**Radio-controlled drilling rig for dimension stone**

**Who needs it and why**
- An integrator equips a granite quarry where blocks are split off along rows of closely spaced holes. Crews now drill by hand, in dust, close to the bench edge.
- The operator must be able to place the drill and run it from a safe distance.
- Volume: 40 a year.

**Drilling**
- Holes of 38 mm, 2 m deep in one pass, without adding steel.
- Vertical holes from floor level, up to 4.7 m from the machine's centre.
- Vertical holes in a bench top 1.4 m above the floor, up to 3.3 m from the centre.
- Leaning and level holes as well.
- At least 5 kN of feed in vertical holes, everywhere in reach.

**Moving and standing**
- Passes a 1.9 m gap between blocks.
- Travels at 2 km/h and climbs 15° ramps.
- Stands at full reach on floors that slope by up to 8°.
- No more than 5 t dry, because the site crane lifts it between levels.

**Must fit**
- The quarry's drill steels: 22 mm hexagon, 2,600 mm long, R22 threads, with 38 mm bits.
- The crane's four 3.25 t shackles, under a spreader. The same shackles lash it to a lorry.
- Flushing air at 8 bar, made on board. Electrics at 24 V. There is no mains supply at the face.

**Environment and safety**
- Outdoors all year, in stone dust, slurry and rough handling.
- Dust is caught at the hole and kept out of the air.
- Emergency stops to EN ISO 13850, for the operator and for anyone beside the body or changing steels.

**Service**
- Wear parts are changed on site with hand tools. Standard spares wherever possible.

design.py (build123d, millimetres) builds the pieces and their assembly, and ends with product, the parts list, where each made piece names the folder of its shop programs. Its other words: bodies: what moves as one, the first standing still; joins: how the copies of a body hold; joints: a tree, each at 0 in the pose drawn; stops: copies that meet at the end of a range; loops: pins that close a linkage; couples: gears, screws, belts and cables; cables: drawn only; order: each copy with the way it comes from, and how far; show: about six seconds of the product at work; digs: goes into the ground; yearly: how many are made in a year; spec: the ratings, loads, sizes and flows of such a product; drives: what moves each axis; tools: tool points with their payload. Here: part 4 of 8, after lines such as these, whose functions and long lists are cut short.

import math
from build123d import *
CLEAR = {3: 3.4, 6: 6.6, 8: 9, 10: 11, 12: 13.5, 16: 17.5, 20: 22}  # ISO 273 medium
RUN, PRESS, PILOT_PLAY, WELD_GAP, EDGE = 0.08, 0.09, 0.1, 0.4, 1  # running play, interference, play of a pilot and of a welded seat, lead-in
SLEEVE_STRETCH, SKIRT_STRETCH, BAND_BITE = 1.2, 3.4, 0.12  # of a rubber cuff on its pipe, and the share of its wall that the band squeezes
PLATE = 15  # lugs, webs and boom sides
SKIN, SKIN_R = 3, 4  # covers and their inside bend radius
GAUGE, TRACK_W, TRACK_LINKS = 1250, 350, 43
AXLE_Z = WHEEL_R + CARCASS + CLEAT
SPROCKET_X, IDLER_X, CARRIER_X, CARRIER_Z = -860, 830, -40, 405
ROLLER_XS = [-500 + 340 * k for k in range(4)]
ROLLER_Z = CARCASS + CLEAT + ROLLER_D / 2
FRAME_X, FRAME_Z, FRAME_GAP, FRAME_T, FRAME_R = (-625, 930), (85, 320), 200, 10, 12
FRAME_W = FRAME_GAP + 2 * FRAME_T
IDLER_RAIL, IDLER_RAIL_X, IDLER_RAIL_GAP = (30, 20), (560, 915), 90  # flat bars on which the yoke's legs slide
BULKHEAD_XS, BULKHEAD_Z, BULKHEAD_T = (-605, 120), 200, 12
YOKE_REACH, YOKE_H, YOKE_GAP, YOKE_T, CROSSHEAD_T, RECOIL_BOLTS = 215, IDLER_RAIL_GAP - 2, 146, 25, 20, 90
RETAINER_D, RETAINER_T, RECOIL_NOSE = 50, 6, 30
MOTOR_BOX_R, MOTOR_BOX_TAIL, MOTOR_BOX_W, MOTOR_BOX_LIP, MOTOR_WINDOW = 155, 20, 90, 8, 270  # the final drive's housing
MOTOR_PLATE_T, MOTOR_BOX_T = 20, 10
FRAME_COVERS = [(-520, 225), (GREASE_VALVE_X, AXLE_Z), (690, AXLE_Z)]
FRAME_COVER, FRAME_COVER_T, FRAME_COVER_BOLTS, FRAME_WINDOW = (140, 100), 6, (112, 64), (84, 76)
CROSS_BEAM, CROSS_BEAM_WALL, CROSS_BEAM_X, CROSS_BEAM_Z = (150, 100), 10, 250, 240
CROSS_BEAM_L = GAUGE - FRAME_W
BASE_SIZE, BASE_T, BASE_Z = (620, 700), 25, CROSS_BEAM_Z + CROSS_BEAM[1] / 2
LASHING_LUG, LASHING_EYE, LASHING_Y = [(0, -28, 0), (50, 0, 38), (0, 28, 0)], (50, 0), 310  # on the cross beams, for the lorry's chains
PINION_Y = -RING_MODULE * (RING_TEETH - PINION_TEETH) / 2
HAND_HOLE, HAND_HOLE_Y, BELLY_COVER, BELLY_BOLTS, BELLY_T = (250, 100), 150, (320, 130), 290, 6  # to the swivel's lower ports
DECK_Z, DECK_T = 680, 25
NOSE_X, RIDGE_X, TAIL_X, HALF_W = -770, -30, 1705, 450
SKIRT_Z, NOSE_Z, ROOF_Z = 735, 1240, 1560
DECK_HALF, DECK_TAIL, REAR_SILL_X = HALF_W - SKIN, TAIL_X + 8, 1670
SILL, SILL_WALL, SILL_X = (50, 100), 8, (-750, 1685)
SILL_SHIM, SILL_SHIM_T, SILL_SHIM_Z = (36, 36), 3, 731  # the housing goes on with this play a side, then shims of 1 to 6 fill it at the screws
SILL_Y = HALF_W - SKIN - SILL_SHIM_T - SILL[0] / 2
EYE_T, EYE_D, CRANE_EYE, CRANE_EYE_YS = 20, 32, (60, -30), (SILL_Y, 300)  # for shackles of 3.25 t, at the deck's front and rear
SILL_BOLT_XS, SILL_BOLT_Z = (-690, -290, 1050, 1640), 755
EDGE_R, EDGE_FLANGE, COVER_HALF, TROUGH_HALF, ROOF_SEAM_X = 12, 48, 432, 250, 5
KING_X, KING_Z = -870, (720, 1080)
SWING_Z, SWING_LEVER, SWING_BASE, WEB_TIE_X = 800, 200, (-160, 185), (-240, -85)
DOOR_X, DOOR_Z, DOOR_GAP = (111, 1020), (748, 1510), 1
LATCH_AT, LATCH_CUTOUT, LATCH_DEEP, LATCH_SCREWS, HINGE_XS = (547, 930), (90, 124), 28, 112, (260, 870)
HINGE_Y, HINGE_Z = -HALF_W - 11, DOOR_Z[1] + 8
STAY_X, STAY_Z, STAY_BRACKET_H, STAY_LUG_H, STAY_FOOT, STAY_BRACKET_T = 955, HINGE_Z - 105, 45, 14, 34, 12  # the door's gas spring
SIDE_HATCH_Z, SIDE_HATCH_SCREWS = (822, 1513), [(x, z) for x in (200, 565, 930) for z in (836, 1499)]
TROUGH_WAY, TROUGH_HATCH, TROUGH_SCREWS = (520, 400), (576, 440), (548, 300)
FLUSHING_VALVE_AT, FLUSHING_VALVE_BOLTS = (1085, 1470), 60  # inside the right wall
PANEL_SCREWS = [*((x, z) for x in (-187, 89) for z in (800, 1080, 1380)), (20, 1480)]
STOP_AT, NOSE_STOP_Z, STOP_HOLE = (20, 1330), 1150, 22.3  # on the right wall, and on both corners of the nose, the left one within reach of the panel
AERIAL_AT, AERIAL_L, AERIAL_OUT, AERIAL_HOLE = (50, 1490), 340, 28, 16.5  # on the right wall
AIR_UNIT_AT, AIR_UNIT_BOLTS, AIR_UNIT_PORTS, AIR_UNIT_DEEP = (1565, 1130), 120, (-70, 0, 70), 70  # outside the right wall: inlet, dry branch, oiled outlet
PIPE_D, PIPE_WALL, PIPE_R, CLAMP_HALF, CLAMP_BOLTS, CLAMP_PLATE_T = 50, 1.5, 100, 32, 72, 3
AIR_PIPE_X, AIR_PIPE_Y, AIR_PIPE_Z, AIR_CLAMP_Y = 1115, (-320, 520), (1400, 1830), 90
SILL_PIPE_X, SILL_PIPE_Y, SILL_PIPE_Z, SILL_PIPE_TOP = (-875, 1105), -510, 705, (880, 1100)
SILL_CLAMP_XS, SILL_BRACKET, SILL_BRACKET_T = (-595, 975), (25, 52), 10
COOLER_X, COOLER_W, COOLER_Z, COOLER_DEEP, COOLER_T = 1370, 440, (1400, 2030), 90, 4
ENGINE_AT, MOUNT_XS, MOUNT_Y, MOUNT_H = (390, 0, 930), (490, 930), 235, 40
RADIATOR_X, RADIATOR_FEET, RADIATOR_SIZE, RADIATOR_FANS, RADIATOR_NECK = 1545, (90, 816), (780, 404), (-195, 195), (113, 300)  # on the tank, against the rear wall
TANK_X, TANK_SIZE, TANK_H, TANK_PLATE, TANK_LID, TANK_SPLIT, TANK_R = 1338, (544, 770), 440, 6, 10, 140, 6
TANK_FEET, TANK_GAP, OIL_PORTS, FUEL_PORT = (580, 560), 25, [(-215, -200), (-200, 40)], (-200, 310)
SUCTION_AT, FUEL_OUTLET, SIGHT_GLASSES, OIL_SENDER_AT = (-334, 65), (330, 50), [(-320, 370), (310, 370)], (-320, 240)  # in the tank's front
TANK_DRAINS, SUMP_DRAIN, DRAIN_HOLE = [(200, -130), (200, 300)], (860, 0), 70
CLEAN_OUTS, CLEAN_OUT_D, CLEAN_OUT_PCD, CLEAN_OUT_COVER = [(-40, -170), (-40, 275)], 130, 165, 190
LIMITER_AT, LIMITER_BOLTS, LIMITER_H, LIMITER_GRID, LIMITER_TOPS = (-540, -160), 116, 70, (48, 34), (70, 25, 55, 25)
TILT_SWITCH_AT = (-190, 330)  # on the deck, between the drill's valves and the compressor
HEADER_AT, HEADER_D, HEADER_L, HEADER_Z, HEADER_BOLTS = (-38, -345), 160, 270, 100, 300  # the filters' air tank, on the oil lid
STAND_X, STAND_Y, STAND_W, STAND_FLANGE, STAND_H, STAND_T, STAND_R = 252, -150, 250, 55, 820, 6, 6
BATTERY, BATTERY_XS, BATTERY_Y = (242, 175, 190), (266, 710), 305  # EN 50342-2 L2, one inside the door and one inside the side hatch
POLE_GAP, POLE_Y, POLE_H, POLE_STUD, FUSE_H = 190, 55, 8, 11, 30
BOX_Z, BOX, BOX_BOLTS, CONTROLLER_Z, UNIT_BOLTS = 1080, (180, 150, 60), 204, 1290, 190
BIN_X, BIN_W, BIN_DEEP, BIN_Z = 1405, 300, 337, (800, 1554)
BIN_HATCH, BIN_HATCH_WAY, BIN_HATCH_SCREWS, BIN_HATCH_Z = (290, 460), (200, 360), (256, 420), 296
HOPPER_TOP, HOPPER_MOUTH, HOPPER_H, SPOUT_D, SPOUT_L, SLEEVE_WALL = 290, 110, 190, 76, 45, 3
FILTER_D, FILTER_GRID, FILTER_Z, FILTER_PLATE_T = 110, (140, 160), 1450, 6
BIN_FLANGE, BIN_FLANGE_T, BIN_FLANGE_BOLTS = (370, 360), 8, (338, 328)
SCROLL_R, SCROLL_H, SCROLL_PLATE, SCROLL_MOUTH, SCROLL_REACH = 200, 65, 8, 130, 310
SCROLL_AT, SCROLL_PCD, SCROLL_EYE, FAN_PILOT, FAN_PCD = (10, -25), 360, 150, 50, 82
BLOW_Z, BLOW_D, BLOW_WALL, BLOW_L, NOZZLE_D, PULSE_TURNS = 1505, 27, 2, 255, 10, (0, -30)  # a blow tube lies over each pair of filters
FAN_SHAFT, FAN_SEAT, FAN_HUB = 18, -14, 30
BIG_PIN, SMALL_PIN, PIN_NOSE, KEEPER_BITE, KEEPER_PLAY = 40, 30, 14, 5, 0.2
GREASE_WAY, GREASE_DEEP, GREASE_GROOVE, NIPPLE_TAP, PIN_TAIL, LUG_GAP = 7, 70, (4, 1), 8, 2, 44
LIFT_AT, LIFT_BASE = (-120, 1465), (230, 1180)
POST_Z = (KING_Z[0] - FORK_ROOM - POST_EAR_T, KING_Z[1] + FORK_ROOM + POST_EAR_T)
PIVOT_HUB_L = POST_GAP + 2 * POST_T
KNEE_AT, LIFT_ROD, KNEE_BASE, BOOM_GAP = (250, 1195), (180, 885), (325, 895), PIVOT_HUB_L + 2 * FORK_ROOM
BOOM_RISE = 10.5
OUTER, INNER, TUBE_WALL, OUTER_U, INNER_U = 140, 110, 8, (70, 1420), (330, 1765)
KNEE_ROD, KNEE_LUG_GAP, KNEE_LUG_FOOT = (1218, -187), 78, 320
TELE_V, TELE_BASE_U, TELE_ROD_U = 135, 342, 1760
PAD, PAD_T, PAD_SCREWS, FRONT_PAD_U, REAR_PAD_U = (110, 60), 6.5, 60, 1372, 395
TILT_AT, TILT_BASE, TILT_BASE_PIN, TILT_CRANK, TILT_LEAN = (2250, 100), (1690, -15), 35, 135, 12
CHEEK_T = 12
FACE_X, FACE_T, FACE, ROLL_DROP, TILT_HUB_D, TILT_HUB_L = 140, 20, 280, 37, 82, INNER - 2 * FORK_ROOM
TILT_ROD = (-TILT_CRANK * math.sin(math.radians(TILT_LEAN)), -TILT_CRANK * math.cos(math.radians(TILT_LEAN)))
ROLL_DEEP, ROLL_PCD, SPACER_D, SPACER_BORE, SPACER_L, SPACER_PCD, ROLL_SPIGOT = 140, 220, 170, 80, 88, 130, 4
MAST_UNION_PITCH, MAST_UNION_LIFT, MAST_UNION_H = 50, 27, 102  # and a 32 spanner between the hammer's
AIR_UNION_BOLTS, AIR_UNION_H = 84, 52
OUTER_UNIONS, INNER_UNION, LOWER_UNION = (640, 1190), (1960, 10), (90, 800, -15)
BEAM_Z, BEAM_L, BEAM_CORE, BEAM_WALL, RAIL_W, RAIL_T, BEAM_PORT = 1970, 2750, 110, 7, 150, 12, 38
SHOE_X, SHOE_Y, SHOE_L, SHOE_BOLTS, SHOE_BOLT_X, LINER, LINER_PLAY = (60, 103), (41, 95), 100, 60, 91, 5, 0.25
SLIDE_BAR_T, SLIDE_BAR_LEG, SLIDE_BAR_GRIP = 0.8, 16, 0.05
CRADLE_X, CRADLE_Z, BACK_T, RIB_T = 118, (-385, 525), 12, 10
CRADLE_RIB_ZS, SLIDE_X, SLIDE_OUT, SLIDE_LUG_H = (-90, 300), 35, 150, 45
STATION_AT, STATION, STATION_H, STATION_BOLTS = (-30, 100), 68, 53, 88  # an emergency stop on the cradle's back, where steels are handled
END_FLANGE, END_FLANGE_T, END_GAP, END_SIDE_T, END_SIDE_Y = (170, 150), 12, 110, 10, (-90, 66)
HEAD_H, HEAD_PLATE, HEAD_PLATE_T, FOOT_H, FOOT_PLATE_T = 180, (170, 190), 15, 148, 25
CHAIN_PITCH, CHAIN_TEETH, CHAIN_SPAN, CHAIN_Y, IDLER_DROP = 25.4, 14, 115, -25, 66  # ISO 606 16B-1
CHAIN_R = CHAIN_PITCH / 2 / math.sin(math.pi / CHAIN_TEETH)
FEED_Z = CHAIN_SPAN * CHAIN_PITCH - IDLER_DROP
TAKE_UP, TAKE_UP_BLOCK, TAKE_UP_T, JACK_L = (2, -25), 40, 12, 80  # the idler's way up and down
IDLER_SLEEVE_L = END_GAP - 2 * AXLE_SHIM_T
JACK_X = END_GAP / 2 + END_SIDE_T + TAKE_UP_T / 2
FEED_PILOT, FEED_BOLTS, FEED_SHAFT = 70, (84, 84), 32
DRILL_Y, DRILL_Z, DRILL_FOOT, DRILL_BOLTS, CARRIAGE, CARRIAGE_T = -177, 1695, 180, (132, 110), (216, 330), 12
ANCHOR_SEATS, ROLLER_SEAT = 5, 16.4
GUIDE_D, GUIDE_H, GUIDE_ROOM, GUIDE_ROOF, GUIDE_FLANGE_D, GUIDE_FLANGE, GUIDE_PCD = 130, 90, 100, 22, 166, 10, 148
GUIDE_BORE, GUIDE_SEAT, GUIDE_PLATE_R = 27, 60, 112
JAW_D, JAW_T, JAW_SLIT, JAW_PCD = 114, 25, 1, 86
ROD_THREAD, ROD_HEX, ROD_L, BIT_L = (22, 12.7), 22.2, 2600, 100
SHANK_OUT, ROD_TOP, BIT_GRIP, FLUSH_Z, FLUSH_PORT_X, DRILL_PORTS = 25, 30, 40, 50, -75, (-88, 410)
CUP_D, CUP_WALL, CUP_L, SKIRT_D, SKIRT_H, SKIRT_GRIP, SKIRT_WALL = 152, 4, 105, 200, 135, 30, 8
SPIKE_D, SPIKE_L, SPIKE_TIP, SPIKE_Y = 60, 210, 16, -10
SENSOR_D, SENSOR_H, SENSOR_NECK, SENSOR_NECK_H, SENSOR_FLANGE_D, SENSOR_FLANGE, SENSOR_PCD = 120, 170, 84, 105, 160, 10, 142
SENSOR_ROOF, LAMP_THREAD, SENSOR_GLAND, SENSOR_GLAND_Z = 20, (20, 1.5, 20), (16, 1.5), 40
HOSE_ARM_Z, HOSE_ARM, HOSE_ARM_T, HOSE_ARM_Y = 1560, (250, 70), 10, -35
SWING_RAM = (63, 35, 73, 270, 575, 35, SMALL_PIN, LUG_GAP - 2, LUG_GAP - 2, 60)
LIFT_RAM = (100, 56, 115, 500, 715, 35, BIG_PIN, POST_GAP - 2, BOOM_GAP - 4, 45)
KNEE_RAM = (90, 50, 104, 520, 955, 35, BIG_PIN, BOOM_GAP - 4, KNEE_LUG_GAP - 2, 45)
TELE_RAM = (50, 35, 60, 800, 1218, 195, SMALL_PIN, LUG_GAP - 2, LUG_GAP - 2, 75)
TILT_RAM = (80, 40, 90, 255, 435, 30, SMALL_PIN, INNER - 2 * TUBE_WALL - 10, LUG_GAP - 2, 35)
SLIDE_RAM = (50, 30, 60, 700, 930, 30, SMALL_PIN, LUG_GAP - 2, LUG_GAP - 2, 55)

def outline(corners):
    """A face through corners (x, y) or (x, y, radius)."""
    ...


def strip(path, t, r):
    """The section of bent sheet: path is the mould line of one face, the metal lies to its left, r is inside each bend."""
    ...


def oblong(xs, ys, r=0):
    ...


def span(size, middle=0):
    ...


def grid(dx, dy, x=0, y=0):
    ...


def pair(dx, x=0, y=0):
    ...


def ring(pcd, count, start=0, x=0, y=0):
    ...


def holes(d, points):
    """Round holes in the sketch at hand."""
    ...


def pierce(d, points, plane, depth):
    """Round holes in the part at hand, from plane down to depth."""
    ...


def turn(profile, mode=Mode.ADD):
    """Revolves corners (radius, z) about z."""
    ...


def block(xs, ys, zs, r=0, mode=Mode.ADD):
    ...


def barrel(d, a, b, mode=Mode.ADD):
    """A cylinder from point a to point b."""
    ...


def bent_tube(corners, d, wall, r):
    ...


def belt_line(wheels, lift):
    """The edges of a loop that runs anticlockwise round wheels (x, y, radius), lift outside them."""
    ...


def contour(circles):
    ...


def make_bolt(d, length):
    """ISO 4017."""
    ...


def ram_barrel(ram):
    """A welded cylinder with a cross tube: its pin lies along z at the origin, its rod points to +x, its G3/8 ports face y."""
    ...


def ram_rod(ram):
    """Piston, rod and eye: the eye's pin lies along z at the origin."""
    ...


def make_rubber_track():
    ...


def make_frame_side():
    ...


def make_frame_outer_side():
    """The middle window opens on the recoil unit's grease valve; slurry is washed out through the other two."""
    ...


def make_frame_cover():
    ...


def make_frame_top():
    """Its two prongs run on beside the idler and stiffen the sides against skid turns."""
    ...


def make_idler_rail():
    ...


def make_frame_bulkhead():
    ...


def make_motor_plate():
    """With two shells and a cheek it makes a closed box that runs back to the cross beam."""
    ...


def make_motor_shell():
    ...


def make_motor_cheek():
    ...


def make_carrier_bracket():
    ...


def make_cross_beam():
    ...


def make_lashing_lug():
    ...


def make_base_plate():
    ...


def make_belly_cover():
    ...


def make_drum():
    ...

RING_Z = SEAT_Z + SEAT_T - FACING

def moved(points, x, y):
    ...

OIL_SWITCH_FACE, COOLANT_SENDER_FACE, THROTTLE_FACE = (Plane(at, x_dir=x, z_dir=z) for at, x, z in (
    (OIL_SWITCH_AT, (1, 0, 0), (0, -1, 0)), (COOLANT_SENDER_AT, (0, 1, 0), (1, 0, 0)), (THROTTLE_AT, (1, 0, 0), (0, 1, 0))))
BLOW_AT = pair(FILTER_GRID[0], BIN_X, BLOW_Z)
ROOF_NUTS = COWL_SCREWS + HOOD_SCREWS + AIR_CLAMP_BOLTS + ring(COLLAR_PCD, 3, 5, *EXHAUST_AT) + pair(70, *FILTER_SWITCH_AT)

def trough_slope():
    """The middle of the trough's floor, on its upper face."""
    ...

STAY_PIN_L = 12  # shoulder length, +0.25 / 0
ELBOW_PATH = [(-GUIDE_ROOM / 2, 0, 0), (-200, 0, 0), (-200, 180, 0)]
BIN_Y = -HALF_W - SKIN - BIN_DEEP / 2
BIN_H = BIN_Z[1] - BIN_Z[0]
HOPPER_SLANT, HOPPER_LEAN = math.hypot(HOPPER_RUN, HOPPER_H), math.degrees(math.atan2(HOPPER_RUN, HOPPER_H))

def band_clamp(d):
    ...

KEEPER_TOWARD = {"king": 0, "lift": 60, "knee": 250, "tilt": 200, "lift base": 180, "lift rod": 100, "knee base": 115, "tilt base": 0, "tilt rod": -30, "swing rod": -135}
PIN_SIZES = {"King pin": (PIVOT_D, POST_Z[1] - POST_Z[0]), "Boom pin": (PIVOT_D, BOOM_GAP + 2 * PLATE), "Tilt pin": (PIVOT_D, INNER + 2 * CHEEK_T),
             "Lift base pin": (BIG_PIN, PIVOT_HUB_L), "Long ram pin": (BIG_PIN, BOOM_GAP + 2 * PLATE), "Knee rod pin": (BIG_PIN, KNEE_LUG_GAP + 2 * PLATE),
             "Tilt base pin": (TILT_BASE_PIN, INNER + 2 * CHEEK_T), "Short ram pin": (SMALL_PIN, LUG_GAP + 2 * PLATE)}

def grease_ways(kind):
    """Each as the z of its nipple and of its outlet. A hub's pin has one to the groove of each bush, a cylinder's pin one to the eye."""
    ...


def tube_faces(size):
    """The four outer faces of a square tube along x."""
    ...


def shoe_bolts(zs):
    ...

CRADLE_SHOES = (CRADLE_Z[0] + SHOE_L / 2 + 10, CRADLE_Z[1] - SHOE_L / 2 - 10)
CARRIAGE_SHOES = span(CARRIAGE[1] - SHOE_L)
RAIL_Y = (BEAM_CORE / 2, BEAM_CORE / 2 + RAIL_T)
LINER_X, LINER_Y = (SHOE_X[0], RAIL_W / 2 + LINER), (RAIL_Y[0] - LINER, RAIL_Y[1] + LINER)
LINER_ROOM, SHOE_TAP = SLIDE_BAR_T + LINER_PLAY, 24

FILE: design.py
def make_shoe():
    with BuildPart() as shoe:
        block(SHOE_X, SHOE_Y, span(SHOE_L))
        block(LINER_X, LINER_Y, span(SHOE_L), mode=Mode.SUBTRACT)
        for z in span(SHOE_BOLTS):
            barrel(10, (SHOE_BOLT_X, SHOE_Y[1], z), (SHOE_BOLT_X, SHOE_Y[1] - SHOE_TAP, z), Mode.SUBTRACT)
        pierce(8, [(sum(RAIL_Y) / 2, 0)], Plane.YZ.offset(SHOE_X[1]), SHOE_X[1] - LINER_X[1])
    return shoe.part


def make_shoe_liner():
    with BuildPart() as liner:
        block(LINER_X, LINER_Y, span(SHOE_L))
        block((LINER_X[0], RAIL_W / 2 + LINER_ROOM), (RAIL_Y[0] - LINER_ROOM, RAIL_Y[1] + LINER_ROOM), span(SHOE_L), mode=Mode.SUBTRACT)
        pierce(8.2, [(sum(RAIL_Y) / 2, 0)], Plane.YZ.offset(LINER_X[1]), LINER)  # takes the tip of a set screw, which is thread-locked
    return liner.part


# ---------------------------------------------------------------- mast
BEAM_PORTS, BEAM_PORT_D, BEAM_TAP = grid(2 * BEAM_PORT, 2 * BEAM_PORT), 10.2, 30
HOSE_ARM_BOLTS = [(8, z) for z in span(40)]  # right through the beam, beside the chain

def beam_section():
    """The corners of the extrusion's outside, with its four rails, and of its hollow."""
    core, rail, room, boss = BEAM_CORE / 2, RAIL_W / 2, BEAM_CORE / 2 - BEAM_WALL, BEAM_PORT - 12
    ear = [(core, core, 1), (rail, core, 1), (rail, RAIL_Y[1], 1), (core - 14, RAIL_Y[1], 2), (core - 14, core, 2)]
    corner = [(room, boss, 3), (boss, boss, 10), (boss, room, 3)]
    return [[(sx * x, sy * y, r) for sx, sy in ((1, 1), (-1, 1), (-1, -1), (1, -1)) for x, y, r in quarter[::sx * sy]] for quarter in (ear, corner)]


def make_feed_beam():
    with BuildPart() as beam:
        with BuildSketch():
            outside, hollow = beam_section()
            add(outline(outside) - outline(hollow))
            holes(BEAM_PORT_D, BEAM_PORTS)
        extrude(amount=BEAM_L)
        for end in (Plane.XY.offset(BEAM_L), -Plane.XY):
            pierce(12, BEAM_PORTS, end, BEAM_TAP)
        pierce(CLEAR[10], moved(HOSE_ARM_BOLTS, 0, HOSE_ARM_Z), Plane.YZ.offset(BEAM_CORE / 2), BEAM_CORE)
    return beam.part


def make_slide_bar():
    """Clipped over a rail, whose edge lies on x = 0; it takes the wear and is renewed."""
    half = RAIL_T / 2 - SLIDE_BAR_GRIP
    with BuildPart() as bar:
        extrude(strip([(-SLIDE_BAR_LEG, half), (0, half), (0, -half), (-SLIDE_BAR_LEG, -half)], SLIDE_BAR_T, 1), BEAM_L / 2 - WELD_GAP, both=True)
    return bar.part


def make_end_flange():
    with BuildPart() as plate:
        with BuildSketch():
            RectangleRounded(*END_FLANGE, 10)
            add(oblong(span(42), (-END_FLANGE[1], BEAM_CORE / 2 - BEAM_WALL), 6), mode=Mode.SUBTRACT)  # the chain's way
            holes(CLEAR[12], BEAM_PORTS)
            holes(10, pair(2 * JACK_X, 0, CHAIN_Y))
        extrude(amount=END_FLANGE_T)
    return plate.part


HEAD_Z, FOOT_Z = BEAM_L + END_FLANGE_T, -END_FLANGE_T - FOOT_H


def make_head_side():
    with BuildPart() as side:
        with BuildSketch():
            add(oblong(END_SIDE_Y, (HEAD_Z, HEAD_Z + HEAD_H)))
            holes(FEED_PILOT + 0.6, [(CHAIN_Y, FEED_Z)])
            holes(10, grid(*FEED_BOLTS, CHAIN_Y, FEED_Z))
        extrude(amount=END_SIDE_T / 2, both=True)
    return side.part


def make_head_plate():
    with BuildPart() as plate:
        with BuildSketch():
            RectangleRounded(*HEAD_PLATE, 12)
            holes(26, BEAM_PORTS)  # for the socket wrench
            holes(8, ring(SENSOR_PCD, 2, 90))
            holes(6, ring(56, 2, 90))
        extrude(amount=HEAD_PLATE_T)
    return plate.part


def make_sensor_housing():
    r, neck, top, core = SENSOR_D / 2, SENSOR_NECK / 2, SENSOR_H + SENSOR_NECK_H, (LAMP_THREAD[0] - LAMP_THREAD[1]) / 2
    with BuildPart() as housing:
        turn([(r - 8, 0), (SENSOR_FLANGE_D / 2, 0), (SENSOR_FLANGE_D / 2, SENSOR_FLANGE), (r, SENSOR_FLANGE), (r, SENSOR_H - 4), (r - 4, SENSOR_H), (neck, SENSOR_H),
              (neck, top - 12), (neck - 12, top), (core, top), (core, SENSOR_H - SENSOR_ROOF), (r - 8, SENSOR_H - SENSOR_ROOF)])
        pierce(LAMP_THREAD[0], [(0, 0)], Plane.XY.offset(top), LAMP_THREAD[2])
        pierce(CLEAR[8], ring(SENSOR_PCD, 2, 90), Plane.XY.offset(SENSOR_FLANGE), SENSOR_FLANGE)
        barrel(SENSOR_GLAND[0], (0, 0, SENSOR_GLAND_Z), (r, 0, SENSOR_GLAND_Z), Mode.SUBTRACT)
    return housing.part


def make_inclinometer():
    with BuildPart() as sensor:
        block(span(36), span(72), (0, 4), 8)
        block(span(36), span(40), (4, 52), 4)
        pierce(CLEAR[6], ring(56, 2, 90), Plane.XY.offset(4), 4)
    return sensor.part


def make_tilt_switch():
    """In the same case as the mast's inclinometer."""
    return make_inclinometer()


def make_signal_lamp():
    with BuildPart() as lamp:
        turn([(0, -14), (10, -14), (10, 0), (22, 0), (22, 85, 16), (0, 85)])
    return lamp.part


def make_feed_motor():
    """Orbital motor with planetary gear, brake valve and encoder; its flange lies on z = 0."""
    with BuildPart() as motor:
        block(span(116), span(116), (0, 110), 16)
        barrel(FEED_PILOT, (0, 0, -8), (0, 0, 0))
        barrel(94, (0, 0, 110), (0, 0, 320))
        block(span(56), (-120, -30), (190, 290), 6)
        pierce(42, [(0, 0)], Plane.XY.offset(90), 98)
        pierce(CLEAR[10], grid(*FEED_BOLTS), Plane.XY.offset(110), 110)
    return motor.part


CHAIN_WHEEL_T, CHAIN_HUB = 16, 30
KEY = ((FEED_SHAFT / 2 - 5, FEED_SHAFT / 2 + 3), span(10))  # DIN 6885, 10 x 8


def make_feed_shaft():
    """Drawn about the middle of its sprocket."""
    face, end = CHAIN_WHEEL_T / 2, -CHAIN_WHEEL_T / 2 - CHAIN_HUB + 1
    with BuildPart() as shaft:
        turn([(0, end), (FEED_SHAFT / 2 - 0.02, end), (FEED_SHAFT / 2 - 0.02, face), (20.95, face), (20.95, 154.5), (0, 154.5)])
        block(*KEY, (end + 3, face - 3))
        pierce(8, [(0, 0)], -Plane.XY.offset(end), 22)
    return shaft.part


def chain_wheel():
    gap = outline([(-ROLLER_SEAT / 2, -ROLLER_SEAT / 2 + 1.4, 7), (12, -12), (12, 12), (-ROLLER_SEAT / 2, ROLLER_SEAT / 2 - 1.4, 7)])
    return Face(Wire.make_circle(CHAIN_R + 6)) - [Rot(0, 0, 360 * k / CHAIN_TEETH) * Pos(CHAIN_R, 0) * gap for k in range(CHAIN_TEETH)]


def make_feed_sprocket():
    with BuildPart() as wheel:
        extrude(chain_wheel(), CHAIN_WHEEL_T / 2, both=True)
        barrel(68, (0, 0, 0), (0, 0, -CHAIN_WHEEL_T / 2 - CHAIN_HUB))
        barrel(FEED_SHAFT, (0, 0, -50), (0, 0, 50), Mode.SUBTRACT)
        block((0, KEY[0][1] + 0.3), span(10.04), span(100), mode=Mode.SUBTRACT)
    return wheel.part


def make_shaft_washer():
    with BuildPart() as washer:
        with BuildSketch():
            Circle(FEED_SHAFT / 2 + 8)
            holes(CLEAR[8], [(0, 0)])
        extrude(amount=RETAINER_T)
    return washer.part


def make_chain_idler():
    with BuildPart() as wheel:
        extrude(chain_wheel(), CHAIN_WHEEL_T / 2, both=True)
        barrel(36, (0, 0, -10), (0, 0, 10), Mode.SUBTRACT)
    return wheel.part


def make_chain_idler_sleeve():
    half, wheel = IDLER_SLEEVE_L / 2, CHAIN_WHEEL_T / 2 + 0.1
    with BuildPart() as inner:
        turn([(8.1, -half), (20, -half), (20, -wheel), (17.95, -wheel), (17.95, wheel), (20, wheel), (20, half), (8.1, half)])
    return inner.part


def make_feed_chain():
    """The lower sprocket turns about z at the origin, the upper one above it on y."""
    top = CHAIN_SPAN * CHAIN_PITCH
    wheels = [(0, 0, CHAIN_R), (0, top, CHAIN_R)]
    rollers = [(x, k * CHAIN_PITCH) for x in (-CHAIN_R, CHAIN_R) for k in range(1, CHAIN_SPAN)]
    rollers += ring(2 * CHAIN_R, CHAIN_TEETH, 0, 0, top)[:CHAIN_TEETH // 2 + 1] + ring(2 * CHAIN_R, CHAIN_TEETH, 180)[:CHAIN_TEETH // 2 + 1]
    plates = Face(Wire(belt_line(wheels, 10.5)), [Wire(belt_line(wheels, -10.5))])
    with BuildPart() as chain:
        extrude([Pos(0, 0, z) * plates for z in (-16, 8.5)], 7.5, dir=(0, 0, 1))
        with Locations(*rollers):
            Cylinder(7.94, 17)
    return chain.part


def make_foot_side():
    with BuildPart() as side:
        with BuildSketch():
            add(oblong(END_SIDE_Y, (FOOT_Z, FOOT_Z + FOOT_H)))
            with Locations((CHAIN_Y, sum(TAKE_UP) / 2 - IDLER_DROP)):
                SlotCenterToCenter(TAKE_UP[0] - TAKE_UP[1], CLEAR[16], rotation=90, mode=Mode.SUBTRACT)
        extrude(amount=END_SIDE_T / 2, both=True)
    return side.part


def make_take_up_block():
    """A jack screw pushes it down and tensions the chain."""
    with BuildPart() as plate:
        with BuildSketch():
            RectangleRounded(TAKE_UP_BLOCK, TAKE_UP_BLOCK, 3)
            holes(CLEAR[16], [(0, 0)])
        extrude(amount=TAKE_UP_T)
    return plate.part


SLIDE_Y = SHOE_Y[1] + BACK_T + SLIDE_LUG_H


def make_foot_plate():
    with BuildPart() as plate:
        with BuildSketch():
            add(contour([(0, DRILL_Y, GUIDE_PLATE_R), (88, SLIDE_Y + 58, 12), (-6, SLIDE_Y + 58, 12), (-78, 62, 12)]))
            holes(GUIDE_ROOM, [(0, DRILL_Y)])
            holes(8, ring(GUIDE_PCD, 4, 45, 0, DRILL_Y))
            holes(26, BEAM_PORTS)  # for the socket wrench
            holes(20, [(0, SPIKE_Y)])
        extrude(amount=-FOOT_PLATE_T)
    return plate.part


SPIKE_STUD, SPIKE_RELIEF = 24, 4


def make_foot_spike():
    r = SPIKE_D / 2
    with BuildPart() as spike:
        turn([(0, -SPIKE_L), (SPIKE_TIP / 2, -SPIKE_L), (r, 60 - SPIKE_L), (r, 0), (8, 0), (8, SPIKE_RELIEF), (10, SPIKE_RELIEF), (10, SPIKE_STUD - 1.5), (8.5, SPIKE_STUD), (0, SPIKE_STUD)])
        barrel(12, (-r, 0, -40), (r, 0, -40), Mode.SUBTRACT)  # for a tommy bar
    return spike.part


ELBOW_Z, ELBOW_WALL, ELBOW_R = 41, 3, 95


def make_guide_housing():
    r, room, roof = GUIDE_D / 2, GUIDE_ROOM / 2, GUIDE_H - GUIDE_ROOF
    with BuildPart() as housing:
        turn([(room, 0), (GUIDE_FLANGE_D / 2, 0), (GUIDE_FLANGE_D / 2, GUIDE_FLANGE), (r, GUIDE_FLANGE), (r, GUIDE_H - 8), (r - 8, GUIDE_H),
              (GUIDE_SEAT / 2, GUIDE_H), (GUIDE_SEAT / 2, roof), (room, roof)])
        pierce(CLEAR[8], ring(GUIDE_PCD, 4, 45), Plane.XY.offset(GUIDE_FLANGE), GUIDE_FLANGE)
        pierce(10, ring(JAW_PCD, 4, 45), Plane.XY.offset(GUIDE_H), GUIDE_ROOF)
        barrel(PIPE_D + WELD_GAP, (0, 0, ELBOW_Z), (-r, 0, ELBOW_Z), Mode.SUBTRACT)
    return housing.part


def make_guide_bush():
    """One half of the centraliser, with 0.7 of play on the rod's corners. With one bolt out it swings aside and lets the bit through."""
    with BuildPart() as jaw:
        with BuildSketch():
            Circle(JAW_D / 2)
            add(oblong(span(JAW_D), (JAW_SLIT / 2, JAW_D)), mode=Mode.INTERSECT)
            holes(GUIDE_BORE, [(0, 0)])
            holes(CLEAR[10], ring(JAW_PCD, 4, 45)[:2])
        extrude(amount=JAW_T)
    return jaw.part


def make_suction_elbow():
    return bent_tube(ELBOW_PATH, PIPE_D, ELBOW_WALL, ELBOW_R)


def make_hood_cup():
    with BuildPart() as cup:
        with BuildSketch():
            Circle(CUP_D / 2)
            holes(CUP_D - 2 * CUP_WALL, [(0, 0)])
        extrude(amount=-CUP_L)
    return cup.part


SKIRT_INSIDE = [(SKIRT_D / 2 - SKIRT_WALL, -SKIRT_H), (SKIRT_D / 2 - SKIRT_WALL - 2, -SKIRT_GRIP - 23), ((CUP_D - SKIRT_STRETCH) / 2, -SKIRT_GRIP - 3), ((CUP_D - SKIRT_STRETCH) / 2, 0)]


def make_hood_skirt():
    cuff, r = (CUP_D - SKIRT_STRETCH) / 2 + SKIRT_WALL, SKIRT_D / 2
    with BuildPart() as skirt:
        turn([(cuff, 0), (cuff, -SKIRT_GRIP), (r - 2, -SKIRT_GRIP - 20), (r, -SKIRT_H), *SKIRT_INSIDE])
    return skirt.part


def make_skirt_band():
    return band_clamp(CUP_D - SKIRT_STRETCH + 2 * SKIRT_WALL * (1 - BAND_BITE))


def make_hose_arm():
    face = -BEAM_CORE / 2
    with BuildPart() as arm:
        extrude(strip([(face - HOSE_ARM[0], HOSE_ARM_Y), (face, HOSE_ARM_Y), (face, -HOSE_ARM_Y)], HOSE_ARM_T, 12), HOSE_ARM[1] / 2, both=True)
        pierce(CLEAR[10], HOSE_ARM_BOLTS, Plane.YZ.offset(face), HOSE_ARM_T)
        pierce(8, pair(MAST_UNION_PITCH, HOSE_UNION_X) + pair(AIR_UNION_BOLTS, HOSE_UNION_X), Plane.XZ.offset(-HOSE_ARM_Y), HOSE_ARM_T)
    return arm.part


HOSE_UNION_X = -BEAM_CORE / 2 - HOSE_ARM[0] + 70
CARRIAGE_Z = DRILL_Z + DRILL_FOOT
ANCHOR_Z = round((CARRIAGE_Z + IDLER_DROP) / CHAIN_PITCH) * CHAIN_PITCH - IDLER_DROP - CARRIAGE_Z
ANCHOR_L = (ANCHOR_SEATS + 1) * CHAIN_PITCH - ROLLER_SEAT - 2


def make_carriage():
    with BuildPart() as plate:
        with BuildSketch():
            RectangleRounded(*CARRIAGE, 8)
            holes(CLEAR[10], shoe_bolts(CARRIAGE_SHOES))
            holes(12, grid(*DRILL_BOLTS))
            add(oblong(span(PLATE + WELD_GAP), span(ANCHOR_L + WELD_GAP, ANCHOR_Z)), mode=Mode.SUBTRACT)
        extrude(amount=CARRIAGE_T)
    return plate.part


def make_chain_comb():
    """Its teeth stand between the chain's rollers and end close to the beam, so that the chain can't leave them."""
    line = CHAIN_Y - CHAIN_R
    with BuildPart() as comb:
        with BuildSketch():
            add(oblong((-SHOE_Y[1] - CARRIAGE_T, line + 22), span(ANCHOR_L)))
            with Locations(*[(line + 10, (k - (ANCHOR_SEATS - 1) / 2) * CHAIN_PITCH) for k in range(ANCHOR_SEATS)]):
                SlotCenterToCenter(20, ROLLER_SEAT, mode=Mode.SUBTRACT)
        extrude(amount=PLATE / 2, both=True)
    return comb.part


def make_rock_drill():
    """A hydraulic top hammer along z; its foot lies on the carriage at +y."""
    foot = -SHOE_Y[1] - CARRIAGE_T - DRILL_Y
    with BuildPart() as drill:
        turn([(0, 0), (40, 0), (48, 10), (48, 70), (0, 70)])  # flushing head
        block(span(104), (-112, foot - 4), (70, 190), 30)  # gearbox
        block(span(100), (-48, foot - 4), (190, 490), 14)  # cylinder
        block(span(116), span(116), (490, 545), 20)  # back head
        barrel(66, (0, -80, 190), (0, -80, 370))  # rotation motor
        for x, y in grid(84, 84):
            barrel(22, (x, y, 545), (x, y, 570))  # side rods
        for s in (-1, 1):
            barrel(92, (45 * s, 0, 420), (88 * s, 0, 420))  # accumulators
            barrel(60, (88 * s, 0, 420), (100 * s, 0, 420))
        block(span(DRILL_BOLTS[0] + 28), (foot - 14, foot), span(DRILL_BOLTS[1] + 30, DRILL_FOOT))
        pierce(CLEAR[12], grid(*DRILL_BOLTS, 0, DRILL_FOOT), Plane.XZ.offset(14 - foot), 14)
        block(span(70), (DRILL_PORTS[0] - 26, -40), (375, DRILL_PORTS[1]), 6)  # oil ports
        barrel(30, (0, 0, FLUSH_Z), (FLUSH_PORT_X, 0, FLUSH_Z))  # air port
        barrel(12, (0, 0, FLUSH_Z), (FLUSH_PORT_X, 0, FLUSH_Z), Mode.SUBTRACT)
        barrel(56, (0, 0, FLUSH_Z - 7), (0, 0, FLUSH_Z + 7), Mode.SUBTRACT)  # the air's ring round the shank, between two seals
        turn([(0, 0), (20, 0), (20, 90), (28, 90), (28, 150), (0, 150)], Mode.SUBTRACT)
    return drill.part


def make_drill_shank():
    with BuildPart() as shank:
        turn([(11, -SHANK_OUT), (19.95, -SHANK_OUT), (19.95, 90.1), (27.9, 90.1), (27.9, 149.9), (0, 149.9), (0, FLUSH_Z + 6), (4, FLUSH_Z + 6), (4, ROD_TOP), (11, ROD_TOP)])
        barrel(8, (-20, 0, FLUSH_Z), (20, 0, FLUSH_Z), Mode.SUBTRACT)
    return shank.part


def make_drill_rod():
    with BuildPart() as rod:
        with BuildSketch(Plane.XY.offset(-56)):
            RegularPolygon(ROD_HEX / 2, 6, major_radius=False)
        extrude(amount=97 - ROD_L)
        barrel(ROD_THREAD[0], (0, 0, 0), (0, 0, -ROD_L))
        barrel(6, (0, 0, 0), (0, 0, -ROD_L), Mode.SUBTRACT)  # flushing hole
    return rod.part


def make_drill_bit():
    with BuildPart() as bit:
        turn([(3, -BIT_L), (16, -BIT_L), (19, 4 - BIT_L), (16.5, 30 - BIT_L), (16.5, 0), (11, 0), (11, -BIT_GRIP), (3, -BIT_GRIP)])
        with Locations((0, 0, -BIT_L)), PolarLocations(11, 5):
            Sphere(4)  # carbide buttons
    return bit.part


# ---------------------------------------------------------------- cylinders
def make_swing_barrel():
    return ram_barrel(SWING_RAM)


def make_swing_rod():
    return ram_rod(SWING_RAM)


def make_lift_barrel():
    return ram_barrel(LIFT_RAM)


def make_lift_rod():
    return ram_rod(LIFT_RAM)


def make_knee_barrel():
    return ram_barrel(KNEE_RAM)


def make_knee_rod():
    return ram_rod(KNEE_RAM)


def make_telescope_barrel():
    return ram_barrel(TELE_RAM)


def make_telescope_rod():
    return ram_rod(TELE_RAM)


def make_tilt_barrel():
    """Its base pin is thicker than its rod's; the eye keeps its outside, which clears the inner tube's floor."""
    with BuildPart() as body:
        add(ram_barrel(TILT_RAM))
        barrel(TILT_BASE_PIN + 0.1, (0, 0, -TILT_RAM[7]), (0, 0, TILT_RAM[7]), Mode.SUBTRACT)
    return body.part


def make_tilt_rod():
    return ram_rod(TILT_RAM)


def make_slide_barrel():
    return ram_barrel(SLIDE_RAM)


def make_slide_rod():
    return ram_rod(SLIDE_RAM)


# The door's gas spring, 10/22, 800 N
STAY_L = 704  # length extended, between the eyes' middles
STAY_STROKE = 300  # stroke
STAY_ROD = 10  # rod diameter
STAY_TUBE = 22  # tube diameter
STAY_BODY = 353  # tube length
STAY_PIN = 8.1  # hole in the eye
STAY_EYE = 16  # eye's outer diameter
STAY_T = 10  # eye's thickness
STAY_END = 24  # eye's middle to its shoulder


def stay_eye(x, way):
    with BuildPart() as eye:  # a flat eye at x, its neck pointing along way
        Cylinder(STAY_EYE / 2, STAY_T)
        with Locations((way * (STAY_END - 3) / 2, 0, 0)):
            Box(STAY_END - 3, 0.8 * STAY_EYE, STAY_T)
        with Locations(Location((way * (STAY_END - 1.5), 0, 0), (0, 90, 0))):
            Cylinder(0.45 * STAY_EYE, 3)  # the round shoulder
        Cylinder(STAY_PIN / 2, STAY_T, mode=Mode.SUBTRACT)
    return eye.part.moved(Location((x, 0, 0)))


def make_stay_tube():
    with BuildPart() as tube:
        with Locations(Location((STAY_END, 0, 0), (0, 90, 0))):
            Cylinder(STAY_TUBE / 2, STAY_BODY, align=(Align.CENTER, Align.CENTER, Align.MIN))
        fillet(tube.faces().sort_by(Axis.X)[0].edges(), 0.2 * STAY_TUBE)
        fillet(tube.faces().sort_by(Axis.X)[-1].edges(), 0.1 * STAY_TUBE)
        with Locations(Location((STAY_END + STAY_BODY - 0.6 * STAY_TUBE, 0, 0), (0, 90, 0))):
            Torus(STAY_TUBE / 2 + 0.6, 1.2, mode=Mode.SUBTRACT)  # the groove rolled in to hold the rod's guide
        with Locations(Location((STAY_END + STAY_BODY, 0, 0), (0, 90, 0))):
            Cylinder(STAY_ROD / 2 + 0.1, STAY_BODY - 6, align=(Align.CENTER, Align.CENTER, Align.MAX), mode=Mode.SUBTRACT)
        add(stay_eye(0, 1))
    return tube.part


def make_stay_rod():
    with BuildPart() as rod:
        with Locations(Location((STAY_L - STAY_END, 0, 0), (0, 90, 0))):
            Cylinder(STAY_ROD / 2, STAY_L - 2 * STAY_END - 8 - STAY_STROKE, align=(Align.CENTER, Align.CENTER, Align.MAX))  # its inner end stops short of the tube's end when pushed in
        add(stay_eye(STAY_L, -1))
    return rod.part


# ---------------------------------------------------------------- places
HERE, FLIP, SIDES = Location(), Rot(180, 0, 0), (-1, 1)
UP, ACROSS = Plane.XZ.location, Plane.YZ.location  # a flat piece stood up: along the machine, and across it


def facing(side):
    """z points to that side of the machine."""
    return Rot(-90 * side, 0, 0)


def forward(x, y, z):
    """x points forward, y up, z away from the left side."""
    return Plane((x, y, z), x_dir=(-1, 0, 0), z_dir=(0, 1, 0)).location


def spots(frame, points, z=0):
    return [frame * Pos(x, y, z) for x, y in points]


def both(frame, apart):
    return [frame * Pos(0, 0, z) for z in span(apart)]


def ends(frame, apart):
    """Two places that face outward."""
    return [frame * Pos(0, 0, -apart / 2) * FLIP, frame * Pos(0, 0, apart / 2)]


def copies(piece, places):
    return [place * piece for place in places]


TRACKS = [Pos(0, s * GAUGE / 2, 0) for s in SIDES]
DRIVES = [Pos(SPROCKET_X, s * GAUGE / 2, AXLE_Z) * facing(s) for s in SIDES]
IDLERS = [t * Pos(IDLER_X, 0, AXLE_Z) * facing(1) for t in TRACKS]
ROLLERS = [t * Pos(x, 0, z) * facing(1) for t in TRACKS for x, z in [*((x, ROLLER_Z) for x in ROLLER_XS), (CARRIER_X, CARRIER_Z)]]
CROSSHEADS = [t * Pos(IDLER_X - YOKE_REACH - CROSSHEAD_T, 0, AXLE_Z) * ACROSS for t in TRACKS]
IDLER_RAILS = [t * Pos(0, y, z) for t in TRACKS for y, z in grid(FRAME_GAP - IDLER_RAIL[0], IDLER_RAIL_GAP + IDLER_RAIL[1], 0, AXLE_Z)]
ENDWAYS = (Rot(0, 0, 180) * UP, UP)  # a flat piece stood up, its x toward the front and toward the rear
LASHING_LUGS = [Pos(s * (CROSS_BEAM_X + CROSS_BEAM[0] / 2), y, CROSS_BEAM_Z) * r for s, r in zip(SIDES, ENDWAYS) for y in span(2 * LASHING_Y)]
CRANE_LUGS = [Pos(x, s * y, DECK_Z - DECK_T) * r for x, y, r in zip((NOSE_X, DECK_TAIL), CRANE_EYE_YS, ENDWAYS) for s in SIDES]
MOTOR_BOXES = [Pos(SPROCKET_X, s * (CROSS_BEAM_L / 2 - MOTOR_PLATE_T - MOTOR_BOX_W / 2), AXLE_Z) for s in SIDES]
COVER_SEATS = [Pos(x, s * (GAUGE + FRAME_W) / 2, z) * facing(s) for s in SIDES for x, z in FRAME_COVERS]
BELLY_SEATS = [Pos(0, s * HAND_HOLE_Y, BASE_Z - BELLY_T / 2) for s in SIDES]
SWIVEL, SLEW_RING, DECK = Pos(0, 0, BASE_Z + BASE_T), Pos(0, 0, RING_Z), Pos(0, 0, DECK_Z)
SLEW_MOTOR, KING = Pos(0, PINION_Y, DECK_Z), Pos(KING_X, 0, 0)
PUMP, OIL_SWITCH, COOLANT_SENDER, THROTTLE = (Pos(*ENGINE_AT) * face.location for face in (-Plane.YZ, OIL_SWITCH_FACE, COOLANT_SENDER_FACE, THROTTLE_FACE))
TANK = Pos(TANK_X, 0, DECK_Z + TANK_PLATE)
TANK_TOPS = spots(TANK, [*OIL_PORTS, FUEL_PORT], TANK_H + TANK_LID)
*TANK_FRONT, OIL_SENDER = [TANK * Pos(-TANK_SIZE[0] / 2, y, z) * Rot(90, -90, 0) for y, z in (SUCTION_AT, FUEL_OUTLET, *SIGHT_GLASSES, OIL_SENDER_AT)]
TANK_BOTTOMS = [p * FLIP for p in spots(TANK, TANK_DRAINS, -TANK_PLATE)]
TANK_COVERS, RADIATOR = spots(TANK, CLEAN_OUTS, TANK_H + TANK_LID), TANK * Pos(RADIATOR_X - TANK_X, 0, TANK_H + TANK_LID)
STAND, LIMITER, HEADER = Pos(STAND_X, STAND_Y, DECK_Z), DECK * Pos(*LIMITER_AT), TANK * Pos(*HEADER_AT, TANK_H + TANK_LID)
TILT_SWITCH = DECK * Pos(*TILT_SWITCH_AT)
STAND_FACE, STAND_BACK = Pos(STAND_X, STAND_Y - STAND_T, 0) * UP, forward(STAND_X, STAND_Y, 0)
CONTROL_BOX = STAND_FACE * Pos(0, BOX_Z)
BATTERIES = [DECK * Pos(x, s * BATTERY_Y) * Rot(0, 0, 90 + 90 * s) for s, x in zip(SIDES, BATTERY_XS)]
POLES = [p for b in BATTERIES for p in spots(b, pair(POLE_GAP, 0, POLE_Y), BATTERY[2] + POLE_H)]  # minus and plus of each
LEFT, RIGHT, ROOF, TROUGH = Pos(0, -HALF_W, 0) * UP, Pos(0, HALF_W, 0) * UP, Pos(0, 0, ROOF_Z), UP * trough_slope().location
BIN = Pos(BIN_X, BIN_Y, BIN_Z[0])
BIN_REAR = BIN * Pos(BIN_W / 2, 0, BIN_HATCH_Z) * ACROSS
NUT_FACES = [(ROOF, ROOF_NUTS), (LEFT, PANEL_SCREWS), (RIGHT * FLIP, [(x, -z) for x, z in SIDE_HATCH_SCREWS]), (TROUGH, grid(*TROUGH_SCREWS)), (BIN_REAR, grid(*BIN_HATCH_SCREWS))]
DOOR, FLUSHING_VALVE = LEFT * Pos(0, 0, DOOR_GAP), RIGHT * Pos(*FLUSHING_VALVE_AT, SKIN)
STOPS = [RIGHT * Pos(*STOP_AT) * FLIP, *(Pos(NOSE_X, y, NOSE_STOP_Z) * ACROSS * FLIP for y in span(COVER_HALF + TROUGH_HALF))]
AERIAL, AIR_UNIT = (forward(x, HALF_W, z) for x, z in (AERIAL_AT, AIR_UNIT_AT))
BLOW_NIPPLES, PULSE_VALVES = spots(LEFT, BLOW_AT, SKIN), [forward(x, SKIN - HALF_W, z) * Rot(0, 0, -a) for (x, z), a in zip(BLOW_AT, PULSE_TURNS)]
SILL_SHIMS = [Pos(x, s * (HALF_W - SKIN - SILL_SHIM_T / 2) + SILL_SHIM_T / 2, SILL_SHIM_Z) * UP for s in SIDES for x in SILL_BOLT_XS]
DOOR_INSIDE = -HALF_W - DOOR_GAP
LATCH, COOLER = DOOR * Pos(*LATCH_AT, SKIN), forward(COOLER_X, HALF_W, 0)
HINGES = [Pos(x, HINGE_Y, HINGE_Z) for x in HINGE_XS]
CLAMPS = [*(Pos(x, SILL_PIPE_Y, SILL_PIPE_Z) * Rot(0, 0, 90) for x in SILL_CLAMP_XS), Pos(AIR_PIPE_X, AIR_CLAMP_Y, ROOF_Z + CLAMP_HALF)]
AIR_NIPPLES = [Pos(AIR_PIPE_X, y, z) * r for y, z, r in zip(AIR_PIPE_Y, AIR_PIPE_Z, (FLIP, HERE))]
HOPPER_END = BIN * Pos(0, 0, -SKIN - HOPPER_H - SKIN * math.sin(math.radians(HOPPER_LEAN)))
SLEEVE = HOPPER_END * Pos(0, 0, 30 - SKIN - SPOUT_L)
FILTER_DECK, BIN_TOP = Pos(BIN_X, BIN_Y, FILTER_Z), BIN * Pos(0, 0, BIN_H + BIN_FLANGE_T)
SCROLL = BIN_TOP * Pos(*SCROLL_AT, SCROLL_PLATE)
FAN = SCROLL * Pos(0, 0, SCROLL_H + SCROLL_PLATE)
FAN_HUB_END = FAN * Pos(0, 0, FAN_SEAT - FAN_HUB) * FLIP

POST = forward(KING_X, 0, 0)
LOWER = POST * Pos(*LIFT_AT)
BOOM = LOWER * Pos(*KNEE_AT) * Rot(0, 0, BOOM_RISE)

WRIST = BOOM * Pos(*TILT_AT) * Rot(0, 0, -BOOM_RISE)
ROLL = WRIST * Pos(FACE_X + FACE_T, -ROLL_DROP) * Rot(0, 90, 0)
MAST_X = ROLL.position.X - ROLL_DEEP - SPACER_L - PLATE - CRADLE_X
CRADLE, MAST = Pos(MAST_X, 0, ROLL.position.Z), Pos(MAST_X, 0, BEAM_Z)
CARRIER, DRILL = MAST * Pos(0, 0, CARRIAGE_Z), MAST * Pos(0, DRILL_Y, DRILL_Z)
HEAD_TOP, GUIDE = MAST * Pos(0, 0, HEAD_Z + HEAD_H + HEAD_PLATE_T), MAST * Pos(0, DRILL_Y, FOOT_Z)
SKIRT, BIT = GUIDE * Pos(0, 0, SKIRT_GRIP - FOOT_PLATE_T - CUP_L), DRILL * Pos(0, 0, ROD_TOP + BIT_GRIP - ROD_L)
OUT = Plane((0, 0, 0), x_dir=(0, -1, 0), z_dir=(-1, 0, 0)).location  # z points forward
FEED, CHAIN_IDLER = MAST * Pos(0, CHAIN_Y, FEED_Z) * OUT, MAST * Pos(0, CHAIN_Y, -IDLER_DROP) * OUT
FEED_MOTOR, FEED_END = FEED * Pos(0, 0, END_GAP / 2 + END_SIDE_T), FEED * Pos(0, 0, -CHAIN_WHEEL_T / 2 - CHAIN_HUB) * FLIP
JACKS = spots(MAST, pair(2 * JACK_X, 0, CHAIN_Y))
SHOES = [*(CRADLE * Pos(0, 0, z) * r for z in CRADLE_SHOES for r in (Rot(0, 180, 0), HERE)), *(CARRIER * Pos(0, 0, z) * r for z in CARRIAGE_SHOES for r in (Rot(0, 0, 180), FLIP))]
FRONT_PADS = [BOOM * f.location * Pos(FRONT_PAD_U, 0) for f in tube_faces(OUTER)]
REAR_PADS = [BOOM * f.location * Pos(REAR_PAD_U, 0) for f in tube_faces(INNER)]
UNIONS = [LOWER * Pos(*LOWER_UNION[:2], -BOOM_GAP / 2 - PLATE) * Rot(0, 0, LOWER_UNION[2]) * FLIP, *(BOOM * Pos(u, 0, -OUTER / 2) * FLIP for u in OUTER_UNIONS),
          BOOM * Pos(*INNER_UNION, -INNER / 2 - CHEEK_T) * FLIP]
MAST_UNION = MAST * Pos(HOSE_UNION_X, HOSE_ARM_Y, HOSE_ARM_Z) * UP * Rot(0, 0, 90)
AIR_UNION, STOP_STATION = MAST_UNION * Pos(0, 0, -HOSE_ARM_T) * FLIP, CRADLE * Pos(STATION_AT[0], SHOE_Y[1] + BACK_T, STATION_AT[1]) * facing(1)

# Each cylinder's two pins
SWING_PINS = [Pos(*SWING_BASE, SWING_Z), KING * Pos(0, SWING_LEVER, SWING_Z)]
LIFT_PINS, KNEE_PINS = [POST * Pos(*LIFT_BASE), LOWER * Pos(*LIFT_ROD)], [LOWER * Pos(*KNEE_BASE), BOOM * Pos(*KNEE_ROD) * Rot(0, 0, 180)]
TELE_PINS, TILT_PINS = [BOOM * Pos(u, TELE_V) for u in (TELE_BASE_U, TELE_ROD_U)], [BOOM * Pos(*TILT_BASE), WRIST * Pos(*TILT_ROD)]
SLIDE_FOOT = MAST * Pos(SLIDE_X, SLIDE_Y, FOOT_Z + SLIDE_LUG_H) * ACROSS
SLIDE_PINS = [SLIDE_FOOT * Pos(0, SLIDE_RAM[4] + SLIDE_OUT) * Rot(0, 0, -90), SLIDE_FOOT]
STAY_PINS = [Pos(STAY_X, DOOR_INSIDE + STAY_LUG_H, STAY_Z) * ACROSS, Pos(STAY_X, -SILL_Y, DECK_Z + SILL[1] + STAY_BRACKET_H) * ACROSS * Rot(0, 0, 90)]
STAY_SEATS = [p * Pos(0, 0, STAY_PIN_L / 2) for p in STAY_PINS]


def ram_places(pins, ports=1):
    a, b = (p.position for p in pins)
    return [Plane(p, x_dir=b - a, z_dir=pins[0].z_axis.direction * ports).location for p in (a, b)]


RAMS = {"Swing": ram_places(SWING_PINS, -1), "Lift": ram_places(LIFT_PINS, -1), "Knee": ram_places(KNEE_PINS, -1),
        "Telescope": ram_places(TELE_PINS), "Tilt": ram_places(TILT_PINS, -1), "Slide": ram_places(SLIDE_PINS), "Stay": ram_places(STAY_PINS)}


def keeper_face(kind, middle, toward, side=-1):
    return kind, middle * Pos(0, 0, side * PIN_SIZES[kind][1] / 2) * Rot(0, 0, toward) * (FLIP if side < 0 else HERE)


PINS = {"king": keeper_face("King pin", KING * Pos(0, 0, sum(POST_Z) / 2), KEEPER_TOWARD["king"] + 180, 1),
        "lift": keeper_face("Boom pin", LOWER, KEEPER_TOWARD["lift"]), "knee": keeper_face("Boom pin", LOWER * Pos(*KNEE_AT), KEEPER_TOWARD["knee"]),
        "tilt": keeper_face("Tilt pin", BOOM * Pos(*TILT_AT), KEEPER_TOWARD["tilt"]),
        "lift base": keeper_face("Lift base pin", LIFT_PINS[0], KEEPER_TOWARD["lift base"]), "lift rod": keeper_face("Long ram pin", LIFT_PINS[1], KEEPER_TOWARD["lift rod"]),
        "knee base": keeper_face("Long ram pin", KNEE_PINS[0], KEEPER_TOWARD["knee base"]), "knee rod": keeper_face("Knee rod pin", KNEE_PINS[1], -90),
        "tilt base": keeper_face("Tilt base pin", TILT_PINS[0], KEEPER_TOWARD["tilt base"]), "tilt rod": keeper_face("Short ram pin", TILT_PINS[1], KEEPER_TOWARD["tilt rod"]),
        "swing base": keeper_face("Short ram pin", SWING_PINS[0], -90, 1), "swing rod": keeper_face("Short ram pin", SWING_PINS[1], KEEPER_TOWARD["swing rod"], 1),
        "telescope base": keeper_face("Short ram pin", TELE_PINS[0], -90), "telescope rod": keeper_face("Short ram pin", TELE_PINS[1], -90),
        "slide base": keeper_face("Short ram pin", SLIDE_PINS[0], -90), "slide rod": keeper_face("Short ram pin", SLIDE_PINS[1], -90)}
KEEPERS = [place * Pos(PIN_SIZES[kind][0] / 2 - KEEPER_BITE, 0) for kind, place in PINS.values()]
HUBS = [(KING * Pos(0, 0, sum(KING_Z) / 2), KING_Z[1] - KING_Z[0]), (LOWER, PIVOT_HUB_L), (BOOM, PIVOT_HUB_L), (WRIST, TILT_HUB_L)]
LUGS = LUG_GAP + PLATE
NIPPLES = [(name, place * Pos(0, 0, z) * (FLIP if z < 0 else HERE)) for name, (kind, place) in PINS.items() for z, _ in grease_ways(kind)]


def pins_of(kind):
    return [place for name, place in PINS.values() if name == kind]


if __name__ == "__main__":
    assembly = Compound(children=[
        *copies(make_rubber_track(), [t * UP for t in TRACKS]),  # Rubber track
        *copies(make_frame_side(), both(UP, GAUGE - FRAME_GAP - FRAME_T)[::-1]),  # Frame side
        *copies(make_frame_outer_side(), both(UP, GAUGE + FRAME_GAP + FRAME_T)[::-1]),  # Frame outer side
        *copies(make_frame_cover(), COVER_SEATS),  # Frame cover
        *copies(make_bolt(10, 16), [p for seat in COVER_SEATS for p in spots(seat, grid(*FRAME_COVER_BOLTS), FRAME_COVER_T)]),  # Frame cover bolt
        *copies(make_frame_top(), [t * Pos(0, 0, FRAME_Z[1]) for t in TRACKS]),  # Frame top
        *copies(make_idler_rail(), IDLER_RAILS),  # Idler rail
        *copies(make_frame_bulkhead(), [t * Pos(x, 0, 0) * ACROSS for t in TRACKS for x in BULKHEAD_XS]),  # Frame bulkhead
        *copies(make_motor_plate(), [box * Pos(0, s * (MOTOR_BOX_W + MOTOR_PLATE_T) / 2) * UP for s, box in zip(SIDES, MOTOR_BOXES)]),  # Motor plate
        *copies(make_motor_shell(), [box * UP * r for box in MOTOR_BOXES for r in (HERE, FLIP)]),  # Motor shell
        *copies(make_motor_cheek(), [box * Pos(0, -s * (MOTOR_BOX_W + MOTOR_BOX_T) / 2) * UP for s, box in zip(SIDES, MOTOR_BOXES)]),  # Motor cheek
        *copies(make_carrier_bracket(), [t * Pos(CARRIER_X, 0, FRAME_Z[1]) for t in TRACKS]),  # Carrier bracket
        *copies(make_cross_beam(), [Pos(s * CROSS_BEAM_X, 0, CROSS_BEAM_Z) * UP for s in SIDES]),  # Cross beam
        *copies(make_lashing_lug(), LASHING_LUGS),  # Lashing lug
        Pos(0, 0, BASE_Z) * make_base_plate(),  # Base plate-1
        *copies(make_belly_cover(), [seat * r for seat, r in zip(BELLY_SEATS, (HERE, FLIP))]),  # Belly cover
        *copies(make_bolt(10, 25), [p for seat in BELLY_SEATS for p in spots(seat * FLIP, pair(BELLY_BOLTS), BELLY_T / 2)]),  # Belly bolt
        SWIVEL * make_drum(),  # Drum-1
